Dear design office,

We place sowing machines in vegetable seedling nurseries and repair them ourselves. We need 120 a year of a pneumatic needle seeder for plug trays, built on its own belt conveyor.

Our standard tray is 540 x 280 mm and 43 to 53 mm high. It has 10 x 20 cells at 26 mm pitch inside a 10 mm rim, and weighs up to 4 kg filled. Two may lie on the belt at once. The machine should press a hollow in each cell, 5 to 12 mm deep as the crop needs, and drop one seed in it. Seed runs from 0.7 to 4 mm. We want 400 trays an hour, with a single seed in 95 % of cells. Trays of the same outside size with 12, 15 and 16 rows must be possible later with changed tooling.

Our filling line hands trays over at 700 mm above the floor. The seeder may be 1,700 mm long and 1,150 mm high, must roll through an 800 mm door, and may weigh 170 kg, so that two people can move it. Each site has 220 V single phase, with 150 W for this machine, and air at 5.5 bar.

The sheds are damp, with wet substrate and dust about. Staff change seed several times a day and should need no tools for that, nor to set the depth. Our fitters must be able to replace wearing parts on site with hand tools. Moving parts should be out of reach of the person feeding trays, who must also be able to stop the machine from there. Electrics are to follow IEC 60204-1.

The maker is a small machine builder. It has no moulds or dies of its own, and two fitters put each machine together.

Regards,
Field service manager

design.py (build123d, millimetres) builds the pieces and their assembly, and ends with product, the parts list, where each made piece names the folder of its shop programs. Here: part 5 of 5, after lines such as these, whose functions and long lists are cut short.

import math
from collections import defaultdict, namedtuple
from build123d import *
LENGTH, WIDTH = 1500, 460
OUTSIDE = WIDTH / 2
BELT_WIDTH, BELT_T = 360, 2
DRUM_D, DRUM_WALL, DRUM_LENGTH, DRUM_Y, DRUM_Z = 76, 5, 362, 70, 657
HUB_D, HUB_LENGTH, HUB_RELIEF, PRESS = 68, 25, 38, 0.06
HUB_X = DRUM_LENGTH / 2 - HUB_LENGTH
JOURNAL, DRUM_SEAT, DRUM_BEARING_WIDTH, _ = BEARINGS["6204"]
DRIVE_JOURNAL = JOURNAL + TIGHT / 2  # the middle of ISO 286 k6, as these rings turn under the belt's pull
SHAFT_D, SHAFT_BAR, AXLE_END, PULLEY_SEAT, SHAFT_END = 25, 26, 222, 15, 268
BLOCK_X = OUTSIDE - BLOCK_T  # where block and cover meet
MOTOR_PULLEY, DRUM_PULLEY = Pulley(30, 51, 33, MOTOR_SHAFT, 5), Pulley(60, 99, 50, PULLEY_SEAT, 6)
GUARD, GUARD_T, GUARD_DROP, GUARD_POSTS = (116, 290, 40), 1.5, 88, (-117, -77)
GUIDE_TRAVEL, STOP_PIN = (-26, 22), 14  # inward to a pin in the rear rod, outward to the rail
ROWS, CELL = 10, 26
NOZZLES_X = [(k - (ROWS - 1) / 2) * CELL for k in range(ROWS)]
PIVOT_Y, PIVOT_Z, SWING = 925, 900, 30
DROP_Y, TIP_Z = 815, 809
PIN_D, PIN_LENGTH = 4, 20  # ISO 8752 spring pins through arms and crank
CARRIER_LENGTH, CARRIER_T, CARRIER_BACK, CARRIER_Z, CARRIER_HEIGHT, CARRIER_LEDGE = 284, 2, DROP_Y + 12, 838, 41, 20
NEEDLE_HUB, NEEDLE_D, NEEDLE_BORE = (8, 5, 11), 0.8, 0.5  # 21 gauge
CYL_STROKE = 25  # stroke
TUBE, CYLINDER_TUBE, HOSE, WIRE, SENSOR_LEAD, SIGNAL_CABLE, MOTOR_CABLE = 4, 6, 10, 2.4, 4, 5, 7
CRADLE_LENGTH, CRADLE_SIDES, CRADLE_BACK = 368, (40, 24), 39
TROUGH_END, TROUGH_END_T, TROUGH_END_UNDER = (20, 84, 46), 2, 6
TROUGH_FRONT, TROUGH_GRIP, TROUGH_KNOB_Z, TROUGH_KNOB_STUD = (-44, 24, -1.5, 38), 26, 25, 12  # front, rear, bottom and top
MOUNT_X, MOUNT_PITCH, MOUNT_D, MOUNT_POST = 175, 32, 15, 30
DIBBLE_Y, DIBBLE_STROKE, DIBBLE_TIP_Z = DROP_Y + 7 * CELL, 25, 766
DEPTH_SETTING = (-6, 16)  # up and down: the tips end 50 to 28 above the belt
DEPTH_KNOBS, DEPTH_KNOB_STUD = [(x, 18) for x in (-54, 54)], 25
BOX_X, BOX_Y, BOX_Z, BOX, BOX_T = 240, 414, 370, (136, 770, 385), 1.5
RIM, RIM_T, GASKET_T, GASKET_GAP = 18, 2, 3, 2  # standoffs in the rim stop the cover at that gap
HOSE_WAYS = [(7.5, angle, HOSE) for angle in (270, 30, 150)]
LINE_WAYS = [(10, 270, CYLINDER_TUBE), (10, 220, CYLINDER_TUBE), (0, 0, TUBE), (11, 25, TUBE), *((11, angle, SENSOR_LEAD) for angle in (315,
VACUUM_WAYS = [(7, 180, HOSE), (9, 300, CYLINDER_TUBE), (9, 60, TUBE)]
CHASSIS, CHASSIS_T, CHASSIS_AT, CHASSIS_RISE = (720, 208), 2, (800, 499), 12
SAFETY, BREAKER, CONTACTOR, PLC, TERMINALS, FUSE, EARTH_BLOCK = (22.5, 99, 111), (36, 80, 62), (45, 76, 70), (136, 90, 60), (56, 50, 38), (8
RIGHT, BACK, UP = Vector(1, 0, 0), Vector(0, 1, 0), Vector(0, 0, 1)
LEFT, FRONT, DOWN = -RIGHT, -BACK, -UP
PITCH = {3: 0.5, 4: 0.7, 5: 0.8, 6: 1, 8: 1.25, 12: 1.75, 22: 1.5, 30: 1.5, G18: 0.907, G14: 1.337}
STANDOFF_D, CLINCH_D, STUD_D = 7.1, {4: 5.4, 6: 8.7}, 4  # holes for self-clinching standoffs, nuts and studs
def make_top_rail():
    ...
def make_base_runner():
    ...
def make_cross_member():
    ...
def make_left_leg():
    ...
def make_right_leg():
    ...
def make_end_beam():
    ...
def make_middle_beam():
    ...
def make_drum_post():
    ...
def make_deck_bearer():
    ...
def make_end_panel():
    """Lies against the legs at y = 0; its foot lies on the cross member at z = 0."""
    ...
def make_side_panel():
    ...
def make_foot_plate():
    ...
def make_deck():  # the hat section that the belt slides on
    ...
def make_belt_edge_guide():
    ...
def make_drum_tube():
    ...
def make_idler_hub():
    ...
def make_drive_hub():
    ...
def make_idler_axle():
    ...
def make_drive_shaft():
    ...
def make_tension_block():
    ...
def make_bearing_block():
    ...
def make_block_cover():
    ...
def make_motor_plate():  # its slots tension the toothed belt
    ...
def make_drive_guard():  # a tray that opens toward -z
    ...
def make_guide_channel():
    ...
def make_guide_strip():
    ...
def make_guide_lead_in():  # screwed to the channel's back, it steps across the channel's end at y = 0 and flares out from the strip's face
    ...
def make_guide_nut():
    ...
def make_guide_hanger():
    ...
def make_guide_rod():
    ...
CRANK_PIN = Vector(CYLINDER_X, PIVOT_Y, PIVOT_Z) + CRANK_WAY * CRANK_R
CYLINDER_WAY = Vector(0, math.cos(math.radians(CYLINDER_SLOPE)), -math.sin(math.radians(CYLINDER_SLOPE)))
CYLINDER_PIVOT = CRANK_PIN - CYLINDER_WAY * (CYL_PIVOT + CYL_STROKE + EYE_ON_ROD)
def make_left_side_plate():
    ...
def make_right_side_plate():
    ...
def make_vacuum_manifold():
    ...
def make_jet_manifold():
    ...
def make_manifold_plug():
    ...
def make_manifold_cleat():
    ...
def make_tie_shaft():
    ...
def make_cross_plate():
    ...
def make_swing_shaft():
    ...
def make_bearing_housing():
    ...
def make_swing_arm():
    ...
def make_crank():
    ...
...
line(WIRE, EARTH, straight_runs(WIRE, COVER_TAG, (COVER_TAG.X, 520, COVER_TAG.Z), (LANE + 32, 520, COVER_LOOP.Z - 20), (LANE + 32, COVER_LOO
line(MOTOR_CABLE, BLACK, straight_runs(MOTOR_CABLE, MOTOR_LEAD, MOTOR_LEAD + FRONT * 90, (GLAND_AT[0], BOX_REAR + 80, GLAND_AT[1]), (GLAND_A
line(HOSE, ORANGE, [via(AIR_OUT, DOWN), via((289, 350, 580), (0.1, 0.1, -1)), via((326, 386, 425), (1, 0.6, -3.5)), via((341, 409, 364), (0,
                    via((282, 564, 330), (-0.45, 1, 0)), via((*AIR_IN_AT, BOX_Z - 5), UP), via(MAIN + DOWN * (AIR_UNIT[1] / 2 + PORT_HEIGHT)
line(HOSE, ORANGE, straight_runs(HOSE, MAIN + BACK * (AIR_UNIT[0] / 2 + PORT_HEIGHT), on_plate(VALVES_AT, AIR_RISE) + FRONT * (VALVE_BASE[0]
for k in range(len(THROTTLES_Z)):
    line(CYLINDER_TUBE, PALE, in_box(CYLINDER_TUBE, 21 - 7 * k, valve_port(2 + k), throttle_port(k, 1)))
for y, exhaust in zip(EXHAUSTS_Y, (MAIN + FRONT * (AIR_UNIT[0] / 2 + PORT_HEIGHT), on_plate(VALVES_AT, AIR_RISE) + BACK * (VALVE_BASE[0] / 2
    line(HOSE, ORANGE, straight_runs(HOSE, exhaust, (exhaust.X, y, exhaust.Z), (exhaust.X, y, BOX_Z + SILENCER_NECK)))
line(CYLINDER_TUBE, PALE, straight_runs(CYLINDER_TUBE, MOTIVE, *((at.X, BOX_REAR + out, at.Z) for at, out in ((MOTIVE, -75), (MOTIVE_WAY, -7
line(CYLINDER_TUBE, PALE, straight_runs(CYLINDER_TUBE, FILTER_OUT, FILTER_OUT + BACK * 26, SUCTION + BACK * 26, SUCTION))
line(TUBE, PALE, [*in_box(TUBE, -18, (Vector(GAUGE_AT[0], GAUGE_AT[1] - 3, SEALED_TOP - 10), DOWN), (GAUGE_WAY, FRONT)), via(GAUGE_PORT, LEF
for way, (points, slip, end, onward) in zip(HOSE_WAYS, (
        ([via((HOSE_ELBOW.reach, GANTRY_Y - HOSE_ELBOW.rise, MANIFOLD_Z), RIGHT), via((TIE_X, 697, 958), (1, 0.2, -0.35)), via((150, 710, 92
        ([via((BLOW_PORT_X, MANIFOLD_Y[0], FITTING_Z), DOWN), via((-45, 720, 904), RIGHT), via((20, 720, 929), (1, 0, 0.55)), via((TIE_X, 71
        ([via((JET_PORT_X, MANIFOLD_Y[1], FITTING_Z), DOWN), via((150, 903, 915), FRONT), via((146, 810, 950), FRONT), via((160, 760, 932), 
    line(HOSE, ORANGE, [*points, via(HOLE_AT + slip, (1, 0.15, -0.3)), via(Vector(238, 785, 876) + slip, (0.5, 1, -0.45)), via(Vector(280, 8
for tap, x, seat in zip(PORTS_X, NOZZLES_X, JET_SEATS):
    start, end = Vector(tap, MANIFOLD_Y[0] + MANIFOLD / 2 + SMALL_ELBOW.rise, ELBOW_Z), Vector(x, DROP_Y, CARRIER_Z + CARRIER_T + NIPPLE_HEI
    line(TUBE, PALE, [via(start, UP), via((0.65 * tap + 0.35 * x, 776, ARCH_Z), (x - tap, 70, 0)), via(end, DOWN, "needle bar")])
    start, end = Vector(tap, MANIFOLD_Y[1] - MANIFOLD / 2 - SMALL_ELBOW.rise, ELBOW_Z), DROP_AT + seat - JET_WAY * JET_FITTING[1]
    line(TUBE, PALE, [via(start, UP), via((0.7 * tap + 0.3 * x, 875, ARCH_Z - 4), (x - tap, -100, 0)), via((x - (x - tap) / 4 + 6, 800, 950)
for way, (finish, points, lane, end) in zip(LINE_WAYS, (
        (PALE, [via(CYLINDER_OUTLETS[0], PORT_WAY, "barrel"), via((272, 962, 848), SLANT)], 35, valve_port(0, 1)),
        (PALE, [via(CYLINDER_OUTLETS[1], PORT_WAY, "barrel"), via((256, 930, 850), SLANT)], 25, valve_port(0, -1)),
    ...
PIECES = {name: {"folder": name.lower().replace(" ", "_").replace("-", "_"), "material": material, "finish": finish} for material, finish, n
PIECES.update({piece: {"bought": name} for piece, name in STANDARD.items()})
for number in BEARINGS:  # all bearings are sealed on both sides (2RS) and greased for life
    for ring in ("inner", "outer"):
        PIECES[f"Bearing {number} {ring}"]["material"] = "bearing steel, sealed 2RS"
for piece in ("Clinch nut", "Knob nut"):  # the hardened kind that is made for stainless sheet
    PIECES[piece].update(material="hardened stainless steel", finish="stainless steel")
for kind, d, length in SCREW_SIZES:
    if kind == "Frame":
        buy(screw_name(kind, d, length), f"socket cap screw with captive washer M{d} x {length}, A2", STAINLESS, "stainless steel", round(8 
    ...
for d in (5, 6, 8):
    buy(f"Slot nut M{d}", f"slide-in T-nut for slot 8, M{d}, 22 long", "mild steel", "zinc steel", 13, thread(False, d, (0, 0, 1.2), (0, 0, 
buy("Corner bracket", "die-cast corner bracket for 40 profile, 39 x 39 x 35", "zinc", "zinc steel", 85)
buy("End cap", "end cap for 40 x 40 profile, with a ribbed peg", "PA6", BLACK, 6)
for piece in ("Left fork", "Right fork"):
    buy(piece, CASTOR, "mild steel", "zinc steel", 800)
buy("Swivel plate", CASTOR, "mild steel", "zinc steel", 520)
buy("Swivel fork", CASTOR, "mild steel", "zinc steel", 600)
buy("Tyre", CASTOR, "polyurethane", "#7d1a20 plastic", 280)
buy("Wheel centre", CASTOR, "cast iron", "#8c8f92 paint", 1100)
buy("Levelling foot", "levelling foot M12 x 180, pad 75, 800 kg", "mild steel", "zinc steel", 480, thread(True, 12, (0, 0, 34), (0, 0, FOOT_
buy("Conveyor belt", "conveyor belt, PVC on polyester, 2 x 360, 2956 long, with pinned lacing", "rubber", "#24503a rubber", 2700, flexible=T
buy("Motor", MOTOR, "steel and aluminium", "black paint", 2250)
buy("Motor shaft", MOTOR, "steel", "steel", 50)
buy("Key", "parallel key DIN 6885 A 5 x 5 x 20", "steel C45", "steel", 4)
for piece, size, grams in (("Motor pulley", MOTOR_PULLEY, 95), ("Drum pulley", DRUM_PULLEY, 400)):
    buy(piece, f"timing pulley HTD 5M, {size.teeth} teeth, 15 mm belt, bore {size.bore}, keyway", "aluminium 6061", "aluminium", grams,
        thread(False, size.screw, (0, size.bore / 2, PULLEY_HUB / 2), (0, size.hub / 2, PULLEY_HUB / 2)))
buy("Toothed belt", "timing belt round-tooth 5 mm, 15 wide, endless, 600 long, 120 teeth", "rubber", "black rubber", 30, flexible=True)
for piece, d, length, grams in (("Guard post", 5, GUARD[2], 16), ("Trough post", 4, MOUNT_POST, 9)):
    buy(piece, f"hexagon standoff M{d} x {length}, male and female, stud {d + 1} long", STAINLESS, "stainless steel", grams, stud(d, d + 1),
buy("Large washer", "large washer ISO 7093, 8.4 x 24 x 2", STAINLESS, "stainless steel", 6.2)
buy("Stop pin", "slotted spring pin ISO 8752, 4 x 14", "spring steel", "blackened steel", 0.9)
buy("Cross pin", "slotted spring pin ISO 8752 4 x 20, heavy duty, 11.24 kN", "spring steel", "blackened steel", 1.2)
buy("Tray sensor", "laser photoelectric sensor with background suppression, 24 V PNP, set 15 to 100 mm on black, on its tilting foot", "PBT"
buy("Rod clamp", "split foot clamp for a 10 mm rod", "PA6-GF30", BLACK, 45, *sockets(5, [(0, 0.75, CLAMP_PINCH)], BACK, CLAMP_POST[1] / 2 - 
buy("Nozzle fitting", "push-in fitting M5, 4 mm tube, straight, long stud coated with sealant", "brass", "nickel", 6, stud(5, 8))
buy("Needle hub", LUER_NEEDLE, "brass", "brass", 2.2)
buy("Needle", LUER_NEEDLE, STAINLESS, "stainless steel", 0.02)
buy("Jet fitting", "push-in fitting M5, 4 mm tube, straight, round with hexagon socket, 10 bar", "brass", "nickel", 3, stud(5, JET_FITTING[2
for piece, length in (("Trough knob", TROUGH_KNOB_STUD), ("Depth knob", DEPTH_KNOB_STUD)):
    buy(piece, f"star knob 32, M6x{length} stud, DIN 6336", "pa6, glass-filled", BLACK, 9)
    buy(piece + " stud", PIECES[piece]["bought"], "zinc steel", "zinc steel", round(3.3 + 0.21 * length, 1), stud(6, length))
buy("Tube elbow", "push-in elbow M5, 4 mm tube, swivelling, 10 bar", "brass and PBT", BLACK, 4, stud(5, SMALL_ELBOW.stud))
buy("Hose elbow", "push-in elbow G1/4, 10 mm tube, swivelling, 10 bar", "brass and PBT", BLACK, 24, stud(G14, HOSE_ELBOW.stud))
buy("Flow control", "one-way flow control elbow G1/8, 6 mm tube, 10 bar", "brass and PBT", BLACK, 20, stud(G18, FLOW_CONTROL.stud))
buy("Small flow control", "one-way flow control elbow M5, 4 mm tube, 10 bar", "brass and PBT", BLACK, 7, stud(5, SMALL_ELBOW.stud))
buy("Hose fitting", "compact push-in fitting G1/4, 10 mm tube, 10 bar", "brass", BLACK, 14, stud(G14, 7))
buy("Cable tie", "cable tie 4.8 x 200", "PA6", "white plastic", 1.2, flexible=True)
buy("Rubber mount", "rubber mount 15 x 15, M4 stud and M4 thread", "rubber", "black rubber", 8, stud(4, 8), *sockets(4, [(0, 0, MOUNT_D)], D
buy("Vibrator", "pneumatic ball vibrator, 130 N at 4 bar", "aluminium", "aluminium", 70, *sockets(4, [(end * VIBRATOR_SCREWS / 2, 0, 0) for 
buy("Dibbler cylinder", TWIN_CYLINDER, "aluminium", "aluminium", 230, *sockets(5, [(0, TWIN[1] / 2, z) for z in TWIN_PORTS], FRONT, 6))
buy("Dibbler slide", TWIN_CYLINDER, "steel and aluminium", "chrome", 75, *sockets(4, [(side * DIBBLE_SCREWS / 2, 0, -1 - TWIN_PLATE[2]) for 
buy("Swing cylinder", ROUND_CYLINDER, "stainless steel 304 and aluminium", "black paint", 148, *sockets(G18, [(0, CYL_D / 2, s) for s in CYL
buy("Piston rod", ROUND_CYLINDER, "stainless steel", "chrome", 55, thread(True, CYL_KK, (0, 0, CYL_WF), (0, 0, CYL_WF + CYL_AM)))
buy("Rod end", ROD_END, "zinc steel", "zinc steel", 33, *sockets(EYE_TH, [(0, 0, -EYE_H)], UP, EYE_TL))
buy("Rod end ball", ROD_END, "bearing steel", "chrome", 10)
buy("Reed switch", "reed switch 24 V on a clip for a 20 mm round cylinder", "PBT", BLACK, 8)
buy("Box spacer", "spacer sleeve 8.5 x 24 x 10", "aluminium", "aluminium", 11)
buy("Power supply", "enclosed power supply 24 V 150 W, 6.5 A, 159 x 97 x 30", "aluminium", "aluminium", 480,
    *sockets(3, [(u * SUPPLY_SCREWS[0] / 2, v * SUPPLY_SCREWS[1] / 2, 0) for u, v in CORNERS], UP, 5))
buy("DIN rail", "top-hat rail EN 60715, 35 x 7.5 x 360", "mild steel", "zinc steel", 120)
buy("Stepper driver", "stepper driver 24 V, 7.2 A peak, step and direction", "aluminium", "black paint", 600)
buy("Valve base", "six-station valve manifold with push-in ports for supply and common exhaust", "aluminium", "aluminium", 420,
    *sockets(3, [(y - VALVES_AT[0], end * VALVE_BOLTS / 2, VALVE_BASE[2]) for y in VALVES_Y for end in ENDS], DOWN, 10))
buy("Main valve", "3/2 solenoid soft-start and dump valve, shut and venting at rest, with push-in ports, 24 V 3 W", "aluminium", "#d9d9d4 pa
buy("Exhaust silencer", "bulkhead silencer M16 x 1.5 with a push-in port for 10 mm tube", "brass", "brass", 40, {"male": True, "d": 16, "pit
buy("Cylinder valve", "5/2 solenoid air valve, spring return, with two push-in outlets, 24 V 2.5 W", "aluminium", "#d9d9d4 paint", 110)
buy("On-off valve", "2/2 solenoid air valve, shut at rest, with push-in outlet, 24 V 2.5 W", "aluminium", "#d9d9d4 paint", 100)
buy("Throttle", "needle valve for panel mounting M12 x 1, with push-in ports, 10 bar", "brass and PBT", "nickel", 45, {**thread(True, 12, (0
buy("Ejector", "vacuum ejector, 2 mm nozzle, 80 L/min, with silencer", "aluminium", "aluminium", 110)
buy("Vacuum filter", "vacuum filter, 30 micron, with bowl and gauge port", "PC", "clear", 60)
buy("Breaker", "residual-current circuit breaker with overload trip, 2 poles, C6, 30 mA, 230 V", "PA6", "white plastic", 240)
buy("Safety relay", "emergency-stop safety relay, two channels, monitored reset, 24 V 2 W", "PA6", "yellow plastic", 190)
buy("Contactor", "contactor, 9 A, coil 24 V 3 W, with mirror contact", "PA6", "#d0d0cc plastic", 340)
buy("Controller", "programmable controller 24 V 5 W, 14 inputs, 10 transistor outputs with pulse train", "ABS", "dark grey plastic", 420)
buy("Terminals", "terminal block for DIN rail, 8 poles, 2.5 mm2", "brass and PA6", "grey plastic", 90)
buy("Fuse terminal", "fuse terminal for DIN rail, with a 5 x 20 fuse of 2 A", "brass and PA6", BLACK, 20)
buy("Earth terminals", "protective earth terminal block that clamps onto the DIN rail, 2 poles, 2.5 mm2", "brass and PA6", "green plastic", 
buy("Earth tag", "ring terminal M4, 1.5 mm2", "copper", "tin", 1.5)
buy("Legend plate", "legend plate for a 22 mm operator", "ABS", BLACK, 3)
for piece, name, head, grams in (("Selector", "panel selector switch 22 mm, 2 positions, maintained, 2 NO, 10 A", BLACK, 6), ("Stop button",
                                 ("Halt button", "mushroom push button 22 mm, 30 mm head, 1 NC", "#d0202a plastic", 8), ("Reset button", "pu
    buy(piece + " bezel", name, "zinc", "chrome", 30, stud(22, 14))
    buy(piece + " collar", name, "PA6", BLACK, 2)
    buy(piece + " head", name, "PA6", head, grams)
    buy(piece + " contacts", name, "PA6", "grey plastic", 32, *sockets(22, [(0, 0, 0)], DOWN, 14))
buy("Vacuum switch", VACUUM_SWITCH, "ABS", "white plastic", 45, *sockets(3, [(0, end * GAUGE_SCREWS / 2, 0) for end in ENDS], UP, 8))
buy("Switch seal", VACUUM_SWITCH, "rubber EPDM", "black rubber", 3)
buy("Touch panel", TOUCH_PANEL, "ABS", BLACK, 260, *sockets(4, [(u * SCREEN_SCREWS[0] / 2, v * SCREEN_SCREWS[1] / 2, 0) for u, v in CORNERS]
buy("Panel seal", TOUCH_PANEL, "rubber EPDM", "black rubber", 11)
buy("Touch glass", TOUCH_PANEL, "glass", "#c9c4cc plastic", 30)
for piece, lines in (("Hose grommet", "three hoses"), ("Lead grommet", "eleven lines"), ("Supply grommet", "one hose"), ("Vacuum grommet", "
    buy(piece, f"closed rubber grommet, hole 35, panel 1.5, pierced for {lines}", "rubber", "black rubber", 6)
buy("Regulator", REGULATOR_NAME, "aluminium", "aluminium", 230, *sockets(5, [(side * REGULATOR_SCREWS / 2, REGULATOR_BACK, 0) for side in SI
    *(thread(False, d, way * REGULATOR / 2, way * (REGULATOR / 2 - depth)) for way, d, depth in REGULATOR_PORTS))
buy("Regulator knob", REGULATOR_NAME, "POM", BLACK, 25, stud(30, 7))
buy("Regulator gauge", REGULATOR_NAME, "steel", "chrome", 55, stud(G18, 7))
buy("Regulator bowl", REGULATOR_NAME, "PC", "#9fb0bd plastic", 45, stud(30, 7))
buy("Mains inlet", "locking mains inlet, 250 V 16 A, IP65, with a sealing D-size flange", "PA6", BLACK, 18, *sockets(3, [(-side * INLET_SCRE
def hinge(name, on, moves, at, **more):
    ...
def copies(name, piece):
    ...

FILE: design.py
HUB_MIDDLE, HUB_FIT = HUB_X + HUB_LENGTH / 2, {"at": ((HUB_D + PRESS) / 2, 0, HUB_LENGTH / 2), "size": "js7"}
ROW_STEP = round(CELL / (math.pi * (DRUM_D + BELT_T)) * 360, 1)  # the drum's turn for one row of cells
KNOB_OUT = 360 * (TROUGH_KNOB_STUD - TROUGH_END_T) / PITCH[6]  # the turn that frees the trough's knob
ONE_ROW = [
    {"move": {"swing": SWING}, "seconds": 0.45},
    {"move": {"dibbler": DIBBLE_STROKE}, "seconds": 0.3},
    {"move": {"dibbler": 0}, "seconds": 0.3},
    {"move": {"swing": 0}, "seconds": 0.45}]

if __name__ == "__main__":
    assembly = Compound(children=[
        *copies("Base runner", make_base_runner()),  # Base runner
        *copies("Cross member", make_cross_member()),  # Cross member
        *copies("Foot plate", make_foot_plate()),  # Foot plate
        *copies("Left leg", make_left_leg()),  # Left leg
        *copies("Right leg", make_right_leg()),  # Right leg
        *copies("End panel", make_end_panel()),  # End panel
        *copies("Deck bearer", make_deck_bearer()),  # Deck bearer
        *copies("Middle beam", make_middle_beam()),  # Middle beam
        *copies("End beam", make_end_beam()),  # End beam
        *copies("Drum post", make_drum_post()),  # Drum post
        *copies("Side panel", make_side_panel()),  # Side panel
        *copies("Deck", make_deck()),  # Deck
        *copies("Drum tube", make_drum_tube()),  # Drum tube
        *copies("Idler hub", make_idler_hub()),  # Idler hub
        *copies("Idler axle", make_idler_axle()),  # Idler axle
        *copies("Tension block", make_tension_block()),  # Tension block
        *copies("Block cover", make_block_cover()),  # Block cover
        *copies("Drive hub", make_drive_hub()),  # Drive hub
        *copies("Drive shaft", make_drive_shaft()),  # Drive shaft
        *copies("Bearing block", make_bearing_block()),  # Bearing block
        *copies("Belt edge guide", make_belt_edge_guide()),  # Belt edge guide
        *copies("Motor plate", make_motor_plate()),  # Motor plate
        *copies("Drive guard", make_drive_guard()),  # Drive guard
        *copies("Top rail", make_top_rail()),  # Top rail
        *copies("Guide channel", make_guide_channel()),  # Guide channel
        *copies("Guide strip", make_guide_strip()),  # Guide strip
        *copies("Guide nut", make_guide_nut()),  # Guide nut
        *copies("Guide hanger", make_guide_hanger()),  # Guide hanger
        *copies("Guide rod", make_guide_rod()),  # Guide rod
        *copies("Guide lead-in", make_guide_lead_in()),  # Guide lead-in
        *copies("Left side plate", make_left_side_plate()),  # Left side plate
        *copies("Manifold cleat", make_manifold_cleat()),  # Manifold cleat
        *copies("Bearing housing", make_bearing_housing()),  # Bearing housing
        *copies("Left trough hanger", make_left_trough_hanger()),  # Left trough hanger
        *copies("Height bracket", make_height_bracket()),  # Height bracket
        *copies("Right side plate", make_right_side_plate()),  # Right side plate
        *copies("Right trough hanger", make_right_trough_hanger()),  # Right trough hanger
        *copies("Pivot post", make_pivot_post()),  # Pivot post
        *copies("Swing shaft", make_swing_shaft()),  # Swing shaft
        *copies("Swing arm", make_swing_arm()),  # Swing arm
        *copies("Carrier bar", make_carrier_bar()),  # Carrier bar
        *copies("Nozzle carrier", make_nozzle_carrier()),  # Nozzle carrier
        *copies("Nozzle", make_nozzle()),  # Nozzle
        *copies("Vacuum manifold", make_vacuum_manifold()),  # Vacuum manifold
        *copies("Manifold plug", make_manifold_plug()),  # Manifold plug
        *copies("Jet manifold", make_jet_manifold()),  # Jet manifold
        *copies("Seed trough", make_seed_trough()),  # Seed trough
        *copies("Trough wall", make_trough_wall()),  # Trough wall
        *copies("Trough front", make_trough_front()),  # Trough front
        *copies("Trough cradle", make_trough_cradle()),  # Trough cradle
        *copies("Trough mouth", make_trough_mouth()),  # Trough mouth
        *copies("Trough end", make_trough_end()),  # Trough end
        *copies("Drop bar", make_drop_bar()),  # Drop bar
        *copies("Dibbler bar", make_dibbler_bar()),  # Dibbler bar
        *copies("Dibbler cone", make_dibbler_cone()),  # Dibbler cone
        *copies("Dibbler carriage", make_dibbler_carriage()),  # Dibbler carriage
        *copies("Dibbler hood", make_dibbler_hood()),  # Dibbler hood
        *copies("Tie shaft", make_tie_shaft()),  # Tie shaft
        *copies("Cross plate", make_cross_plate()),  # Cross plate
        *copies("Crank", make_crank()),  # Crank
        *copies("Crank guard", make_crank_guard()),  # Crank guard
        *copies("Mounting plate", make_mounting_plate()),  # Mounting plate
        *copies("Box back", make_box_back()),  # Box back
        *copies("Box shell", make_box_shell()),  # Box shell
        *copies("Box rim", make_box_rim()),  # Box rim
        *copies("Box gasket", make_box_gasket()),  # Box gasket
        *copies("Box cover", make_box_cover()),  # Box cover
        *copies("Corner bracket", make_corner_bracket()),  # Corner bracket
        *copies("Left fork", make_fixed_fork(-1)),  # Left fork
        *copies("Tyre", make_tyre()),  # Tyre
        *copies("Wheel centre", make_wheel_centre()),  # Wheel centre
        *copies("Levelling foot", make_levelling_foot()),  # Levelling foot
        *copies("Foot nut", make_nut(12, 18, FOOT_NUT)),  # Foot nut
        *copies("End cap", make_end_cap()),  # End cap
        *copies("Right fork", make_fixed_fork(1)),  # Right fork
        *copies("Swivel plate", make_swivel_plate()),  # Swivel plate
        *copies("Swivel fork", make_swivel_fork()),  # Swivel fork
        *copies("Dowel", make_dowel()),  # Dowel
        *copies("Bearing 6204 inner", make_inner_ring("6204")),  # Bearing 6204 inner
        *copies("Bearing 6204 outer", make_outer_ring("6204")),  # Bearing 6204 outer
        *copies("Conveyor belt", make_conveyor_belt()),  # Conveyor belt
        *copies("Motor", make_motor()),  # Motor
        *copies("Motor shaft", make_motor_shaft()),  # Motor shaft
        *copies("Key", make_key()),  # Key
        *copies("Motor pulley", make_pulley(MOTOR_PULLEY)),  # Motor pulley
        *copies("Drum pulley", make_pulley(DRUM_PULLEY)),  # Drum pulley
        *copies("Toothed belt", make_toothed_belt()),  # Toothed belt
        *copies("Guard post", make_standoff(5, 8, GUARD[2], 6)),  # Guard post
        *copies("Tray sensor", make_tray_sensor()),  # Tray sensor
        *copies("Rod clamp", make_rod_clamp()),  # Rod clamp

        *copies("Stop pin", make_spring_pin(STOP_PIN)),  # Stop pin
        *copies("Bearing 6800 inner", make_inner_ring("6800")),  # Bearing 6800 inner
        *copies("Bearing 6800 outer", make_outer_ring("6800")),  # Bearing 6800 outer
        *copies("Earth tag", make_earth_tag()),  # Earth tag
        *copies("Cross pin", make_spring_pin(PIN_LENGTH)),  # Cross pin
        *copies("Nozzle fitting", make_nozzle_fitting()),  # Nozzle fitting
        *copies("Needle", make_ring(NEEDLE_BORE, NEEDLE_D, NEEDLE_LENGTH)),  # Needle
        *copies("Needle hub", make_needle_hub()),  # Needle hub
        *copies("Jet fitting", make_jet_fitting()),  # Jet fitting
        *copies("Tube elbow", make_elbow(SMALL_ELBOW)),  # Tube elbow
        *copies("Hose fitting", make_hose_fitting()),  # Hose fitting
        *copies("Hose elbow", make_elbow(HOSE_ELBOW)),  # Hose elbow
        *copies("Trough post", make_standoff(4, 7, MOUNT_POST, 5)),  # Trough post
        *copies("Rubber mount", make_rubber_mount()),  # Rubber mount
        *copies("Vibrator", make_vibrator()),  # Vibrator
        *copies("Trough buffer", make_buffer()),  # Trough buffer
        *copies("Trough knob", make_star_knob()),  # Trough knob
        *copies("Trough knob stud", make_knob_stud(TROUGH_KNOB_STUD)),  # Trough knob stud
        *copies("Knob nut", make_clinch_nut(6, 11, 4)),  # Knob nut
        *copies("Depth knob", make_star_knob()),  # Depth knob
        *copies("Depth knob stud", make_knob_stud(DEPTH_KNOB_STUD)),  # Depth knob stud
        *copies("Dibbler cylinder", make_twin_body()),  # Dibbler cylinder
        *copies("Dibbler slide", make_twin_slide()),  # Dibbler slide
        *copies("Small flow control", make_elbow(SMALL_ELBOW, 8)),  # Small flow control
        *copies("Cable tie", make_cable_tie()),  # Cable tie
        *copies("Swing cylinder", make_cyl_body()),  # Swing cylinder
        *copies("Piston rod", make_cyl_rod()),  # Piston rod
        *copies("Rod nut", make_nut(8, 13, 4)),  # Rod nut
        *copies("Rod end", make_eye_body()),  # Rod end
        *copies("Rod end ball", make_eye_ball()),  # Rod end ball
        *copies("Flow control", make_elbow(FLOW_CONTROL, 8)),  # Flow control
        *copies("Reed switch", make_barrel_switch()),  # Reed switch
        *copies("Clinch nut", make_clinch_nut(4, 7.9, 2)),  # Clinch nut
        *copies("Power supply", make_power_supply()),  # Power supply
        *copies("DIN rail", make_din_rail()),  # DIN rail
        *copies("Stepper driver", make_stepper_driver()),  # Stepper driver
        *copies("Valve base", make_valve_base()),  # Valve base
        *copies("Main valve", make_main_valve()),  # Main valve
        *copies("Exhaust silencer", make_silencer()),  # Exhaust silencer
        *copies("Ejector", make_air_unit(16, 40)),  # Ejector
        *copies("Vacuum filter", make_air_unit(22, 45, gauge=True)),  # Vacuum filter
        *copies("Cylinder valve", make_valve(2)),  # Cylinder valve
        *copies("On-off valve", make_valve(1)),  # On-off valve
        *copies("Safety relay", make_rail_unit(SAFETY, 4)),  # Safety relay
        *copies("Breaker", make_rail_unit(BREAKER, 2)),  # Breaker
        *copies("Contactor", make_rail_unit(CONTACTOR, 4)),  # Contactor
        *copies("Controller", make_rail_unit(PLC, 16)),  # Controller
        *copies("Terminals", make_rail_unit(TERMINALS, 8)),  # Terminals
        *copies("Fuse terminal", make_rail_unit(FUSE, 1)),  # Fuse terminal
        *copies("Earth terminals", make_rail_unit(EARTH_BLOCK, 2)),  # Earth terminals
        *copies("Cover standoff", make_ring(4, STANDOFF_D, RIM_T + GASKET_GAP)),  # Cover standoff
        *copies("Plate standoff", make_ring(5, STANDOFF_D, CHASSIS_RISE)),  # Plate standoff
        *copies("Earth stud", make_earth_stud()),  # Earth stud
        *copies("Earth nut", make_nut(4, 7, 3.2)),  # Earth nut
        *copies("Legend plate", make_legend_plate()),  # Legend plate
        *copies("Selector bezel", make_bezel()),  # Selector bezel
        *copies("Selector collar", make_collar()),  # Selector collar
        *copies("Selector head", make_selector_handle()),  # Selector head
        *copies("Selector contacts", make_contact_block()),  # Selector contacts
        *copies("Stop button bezel", make_bezel()),  # Stop button bezel
        *copies("Stop button collar", make_collar()),  # Stop button collar
        *copies("Stop button head", make_mushroom(40)),  # Stop button head
        *copies("Stop button contacts", make_contact_block()),  # Stop button contacts
        *copies("Halt button bezel", make_bezel()),  # Halt button bezel
        *copies("Halt button collar", make_collar()),  # Halt button collar
        *copies("Halt button head", make_mushroom(30)),  # Halt button head
        *copies("Halt button contacts", make_contact_block()),  # Halt button contacts
        *copies("Reset button bezel", make_bezel()),  # Reset button bezel
        *copies("Reset button collar", make_collar()),  # Reset button collar
        *copies("Reset button head", make_button_cap()),  # Reset button head
        *copies("Reset button contacts", make_contact_block()),  # Reset button contacts
        *copies("Vacuum switch", make_vacuum_switch()),  # Vacuum switch
        *copies("Switch seal", make_switch_seal()),  # Switch seal
        *copies("Touch panel", make_touch_panel()),  # Touch panel
        *copies("Touch glass", make_touch_glass()),  # Touch glass
        *copies("Panel seal", make_panel_seal()),  # Panel seal
        *copies("Hose grommet", make_grommet(HOSE_WAYS)),  # Hose grommet
        *copies("Lead grommet", make_grommet(LINE_WAYS)),  # Lead grommet
        *copies("Supply grommet", make_grommet([(0, 0, HOSE)])),  # Supply grommet
        *copies("Vacuum grommet", make_grommet(VACUUM_WAYS)),  # Vacuum grommet
        *copies("Regulator", make_regulator_body()),  # Regulator
        *copies("Regulator knob", make_regulator_knob()),  # Regulator knob
        *copies("Regulator gauge", make_regulator_gauge()),  # Regulator gauge
        *copies("Regulator bowl", make_regulator_bowl()),  # Regulator bowl
        *copies("Mains inlet", make_mains_inlet()),  # Mains inlet
        *copies("Gland", make_gland()),  # Gland
        *copies("Gland nut", make_nut(16, 24, 8)),  # Gland nut
        *copies("Throttle", make_throttle()),  # Throttle
        *copies("Throttle nut", make_nut(12, 18, 6)),  # Throttle nut
        *copies("Box spacer", make_ring(8.5, 24, BOX_X - OUTSIDE)),  # Box spacer
        *copies("Large washer", make_ring(8.4, 24, LARGE_WASHER_T)),  # Large washer
        *copies("Set screw M5", make_set_screw(5, 8)),  # Set screw M5
        *copies("Set screw M6", make_set_screw(6, 8)),  # Set screw M6
        *copies("Slot nut M5", make_slot_nut(5)),  # Slot nut M5
        *copies("Slot nut M6", make_slot_nut(6)),  # Slot nut M6
        *copies("Slot nut M8", make_slot_nut(8)),  # Slot nut M8
        *copies("Washer M4", make_ring(4.3, 9, SMALL_WASHER_T)),  # Washer M4
        *copies("Washer M5", make_ring(5.3, 10, 1)),  # Washer M5
        *copies("Washer M6", make_ring(6.4, 12, WASHER_T)),  # Washer M6
        *copies("Washer M8", make_ring(8.4, 16, WASHER_T)),  # Washer M8
        *copies("Button screw M3x6", make_button_screw(3, 6)),  # Button screw M3x6
        *copies("Button screw M3x8", make_button_screw(3, 8)),  # Button screw M3x8
        *copies("Button screw M4x6", make_button_screw(4, 6)),  # Button screw M4x6
        *copies("Button screw M4x8", make_button_screw(4, 8)),  # Button screw M4x8
        *copies("Button screw M4x10", make_button_screw(4, 10)),  # Button screw M4x10
        *copies("Button screw M5x10", make_button_screw(5, 10)),  # Button screw M5x10
        *copies("Button screw M5x12", make_button_screw(5, 12)),  # Button screw M5x12
        *copies("Button screw M6x12", make_button_screw(6, 12)),  # Button screw M6x12
        *copies("Button screw M6x16", make_button_screw(6, 16)),  # Button screw M6x16
        *copies("Flange screw M6x70", make_flange_screw(6, 70)),  # Flange screw M6x70
        *copies("Frame screw M8x16", make_frame_screw(8, 16)),  # Frame screw M8x16
        *copies("Frame screw M8x18", make_frame_screw(8, 18)),  # Frame screw M8x18
        *copies("Frame screw M8x20", make_frame_screw(8, 20)),  # Frame screw M8x20
        *copies("Frame screw M8x25", make_frame_screw(8, 25)),  # Frame screw M8x25
        *copies("Frame screw M8x55", make_frame_screw(8, 55)),  # Frame screw M8x55
        *copies("Frame screw M8x60", make_frame_screw(8, 60)),  # Frame screw M8x60
        *copies("Socket screw M3x35", make_socket_screw(3, 35)),  # Socket screw M3x35
        *copies("Socket screw M4x8", make_socket_screw(4, 8)),  # Socket screw M4x8
        *copies("Socket screw M4x10", make_socket_screw(4, 10)),  # Socket screw M4x10
        *copies("Socket screw M4x16", make_socket_screw(4, 16)),  # Socket screw M4x16
        *copies("Socket screw M4x20", make_socket_screw(4, 20)),  # Socket screw M4x20
        *copies("Socket screw M4x25", make_socket_screw(4, 25)),  # Socket screw M4x25
        *copies("Socket screw M4x30", make_socket_screw(4, 30)),  # Socket screw M4x30
        *copies("Socket screw M5x8", make_socket_screw(5, 8)),  # Socket screw M5x8
        *copies("Socket screw M5x10", make_socket_screw(5, 10)),  # Socket screw M5x10
        *copies("Socket screw M5x12", make_socket_screw(5, 12)),  # Socket screw M5x12
        *copies("Socket screw M5x16", make_socket_screw(5, 16)),  # Socket screw M5x16
        *copies("Socket screw M6x12", make_socket_screw(6, 12)),  # Socket screw M6x12
        *copies("Socket screw M6x16", make_socket_screw(6, 16)),  # Socket screw M6x16
        *copies("Socket screw M8x25", make_socket_screw(8, 25)),  # Socket screw M8x25
        *copies("Socket screw M8x45", make_socket_screw(8, 45)),  # Socket screw M8x45
        *copies("Sunk screw M4x12", make_sunk_screw(4, 12)),  # Sunk screw M4x12
        *copies("Sunk screw M5x12", make_sunk_screw(5, 12)),  # Sunk screw M5x12
        *copies("Sunk screw M5x16", make_sunk_screw(5, 16)),  # Sunk screw M5x16
        *copies("Tapping screw 4.2x9.5", make_tapping_screw(4.2, 9.5)),  # Tapping screw 4.2x9.5
    ])

    product = {
        "name": "Needle seeder for plug trays, on a belt conveyor",
        "yearly": 120,
        "pieces": PIECES,
        "bodies": dict(BODIES),
        "joins": JOINS,
        # The press fits alone carry the drive from shaft to drum, and keep the bearings' rings from creeping on the shaft
        "tolerances": {
            "Drum tube": {"features": [{"at": (HUB_D / 2, 0, side * HUB_MIDDLE), "size": "JS7"} for side in SIDES]},
            "Idler hub": {"features": [HUB_FIT]},
            "Drive hub": {"features": [HUB_FIT, {"at": ((SHAFT_D - PRESS) / 2, 0, HUB_LENGTH / 2), "size": "JS7"}]},
            "Drive shaft": {"features": [{"at": (d / 2, 0, side * z), "size": size} for side in SIDES
                                         for d, z, size in ((SHAFT_D, HUB_MIDDLE, "js7"), (DRIVE_JOURNAL, BLOCK_X + DRUM_BEARING_WIDTH / 2, "js6"))]}},

        # Set with a key or spanner, and listed as fixed: the heights of drop bar and trough, the dibbler bar's row, the take-up of both belts and the four feet
        "joints": [
            hinge("belt feed", "frame", "drive drum", DRIVE_AT),
            hinge("motor", "frame", "rotor", MOTOR_AT),
            hinge("front drum", "frame", "front drum", (0, DRUM_Y, DRUM_Z)),
            hinge("swing", "frame", "needle bar", PIVOT, range=[0, SWING]),
            hinge("cylinder pivot", "frame", "barrel", CYLINDER_PIVOT, range=[-2, 2]),
            {"name": "stroke", "type": "slide", "on": "barrel", "moves": "piston", "at": tuple(ROD_AT), "axis": tuple(CYLINDER_WAY), "range": [-CYL_STROKE, 0]},
            {"name": "sowing depth", "type": "slide", "on": "frame", "moves": "carriage", "at": tuple(CARRIAGE_AT), "axis": tuple(DOWN), "range": list(DEPTH_SETTING), "holds_by": ["Dibbler carriage-1", "Cross plate-1"]},
            {"name": "dibbler", "type": "slide", "on": "carriage", "moves": "dibbler", "at": tuple(TWIN_AT), "axis": tuple(DOWN), "range": [0, DIBBLE_STROKE]},
            {"name": "trough knob", "type": "screw", "on": "frame", "moves": "trough knob", "at": tuple(TROUGH_KNOB_AT), "axis": tuple(LEFT), "pitch": PITCH[6], "range": [0, KNOB_OUT], "comes_out": True},
            {"name": "trough", "type": "slide", "on": "frame", "moves": "trough", "at": tuple(TROUGH_AT), "axis": tuple(LEFT), "range": [0, CRADLE_LENGTH], "comes_out": True,
             "after": {"trough knob": KNOB_OUT}, "holds_by": ["Trough front-1", "Trough mouth-1"]},
            *GUIDE_JOINTS, *WHEELS, *BUTTONS],
        "loops": [{"between": ["piston", "needle bar"], "at": tuple(CRANK_PIN), "axis": tuple(RIGHT)}],
        "couples": [
            {"follows": "motor", "drive": "belt feed", "between": ["Motor pulley-1", "Drum pulley-1"], "belt": "Toothed belt-1"},
            {"follows": "front drum", "drive": "belt feed", "between": ["Drum tube-1", "Drum tube-2"], "belt": "Conveyor belt-1"}],
        # A row takes 0.40 s: 0.17 for the belt's step with its ramps, 0.16 for the dibbler down and up, 0.07 for valves and reed switch. Meanwhile the needles swing out and back in 0.24, pick up in 0.10 and drop in 0.06.
        # Trays of 200 cells: fed end to end, 9.1 s each or 395 an hour; one at a time, 27 steps or 325 an hour. Those of 105 and 72 cells give 400 an hour and more.
        "drives": [
            {"joint": "belt feed", "by": ["Motor-1", "Motor shaft-1"], "rated": 3.7, "peak": 5.8, "speed": 450},
            {"joint": "swing", "by": ["Swing cylinder-1", "Piston rod-1"], "rated": 5, "peak": 6.5, "speed": 330},
            {"joint": "dibbler", "by": ["Dibbler cylinder-1", "Dibbler slide-1"], "rated": 170, "peak": 220, "speed": 450}],
        "tools": [{"on": "Needle-5", "at": (NOZZLES_X[4], DROP_Y, TIP_Z), "payload_kg": 0.001}],
        "carries": [{"on": ["Deck-1"], "newtons": 80}],  # two filled trays
        # Mains, 220 V 1 A: sealed inlet, power selector in both poles, two-pole breaker C6 with a 30 mA residual-current trip, supply.
        # Earth: inlet, stud in the box, earth terminals on the rail and mounting plate; from there to the supply, the cover, and the gantry, which is bolted to the frame.
        # 24 V, 6.5 A from the supply to the rail terminals: stepper driver (set to 3.5 A); behind a 2 A fuse, controller and touch panel (0.4 A), safety relay and contactor (0.2 A), valves (0.8 A) and sensors (0.1 A).
        # Stop circuit, 24 V: both emergency stops are in series on the safety relay's two channels, by four-core leads. The relay feeds the contactor's coil. The contactor cuts the stepper driver
        #   and the supply of all valve outputs, so the main valve vents the air. After a stop or a loss of mains the relay stays off until the reset button is pressed and let go, with the contactor's
        #   mirror contact shut. That moves nothing: the controller opens the main valve only when the run selector is then turned off and on, and its soft start lets the cylinders creep home.
        # Belt motor: stepper driver (7.2 A peak), four-core cable 0.75 mm2 through the gland; step and direction come from the controller.
        # Controller's outputs: the main valve, and the valves for swing, dibbler, vibrator, jets, blow-off and ejector, each by a two-core lead.
        # Controller's inputs: two tray sensors and three reed switches through the second grommet; vacuum switch, halt button, run selector and the safety relay's signal contact in the box.
        # Air, 5.5 bar: regulator, main valve, valve manifold. Two 5/2 valves work the cylinders through their flow controls. Four 2/2 valves feed, each through a throttle
        #   on the rear wall, the vibrator, the jets (rear manifold), the blow-off (front manifold) and the ejector, which sucks the front manifold through the filter.
        #   No air is let out in the box: ejector and filter hang outside it, and the valves exhaust through two silencers under its floor.
        # Air hoses and tubes are listed among the cables
        "cables": CABLES,
        "order": machine.steps,
        "show": [step for row in (1, 2, 3) for step in (*ONE_ROW, {"move": {"belt feed": row * ROW_STEP}, "seconds": 0.5})],
        "spec": {"size": [LENGTH, 665, 1030], "grams": 150000, "volts": 220, "watts": 150,
                 "flows": [{"of": "air", "bar": 1, "in": (NOZZLES_X[0], DROP_Y, CARRIER_Z + NIPPLE_HEIGHT), "out": (NOZZLES_X[0], DROP_Y, TIP_Z + 1), "bore": NEEDLE_BORE}]},
    }
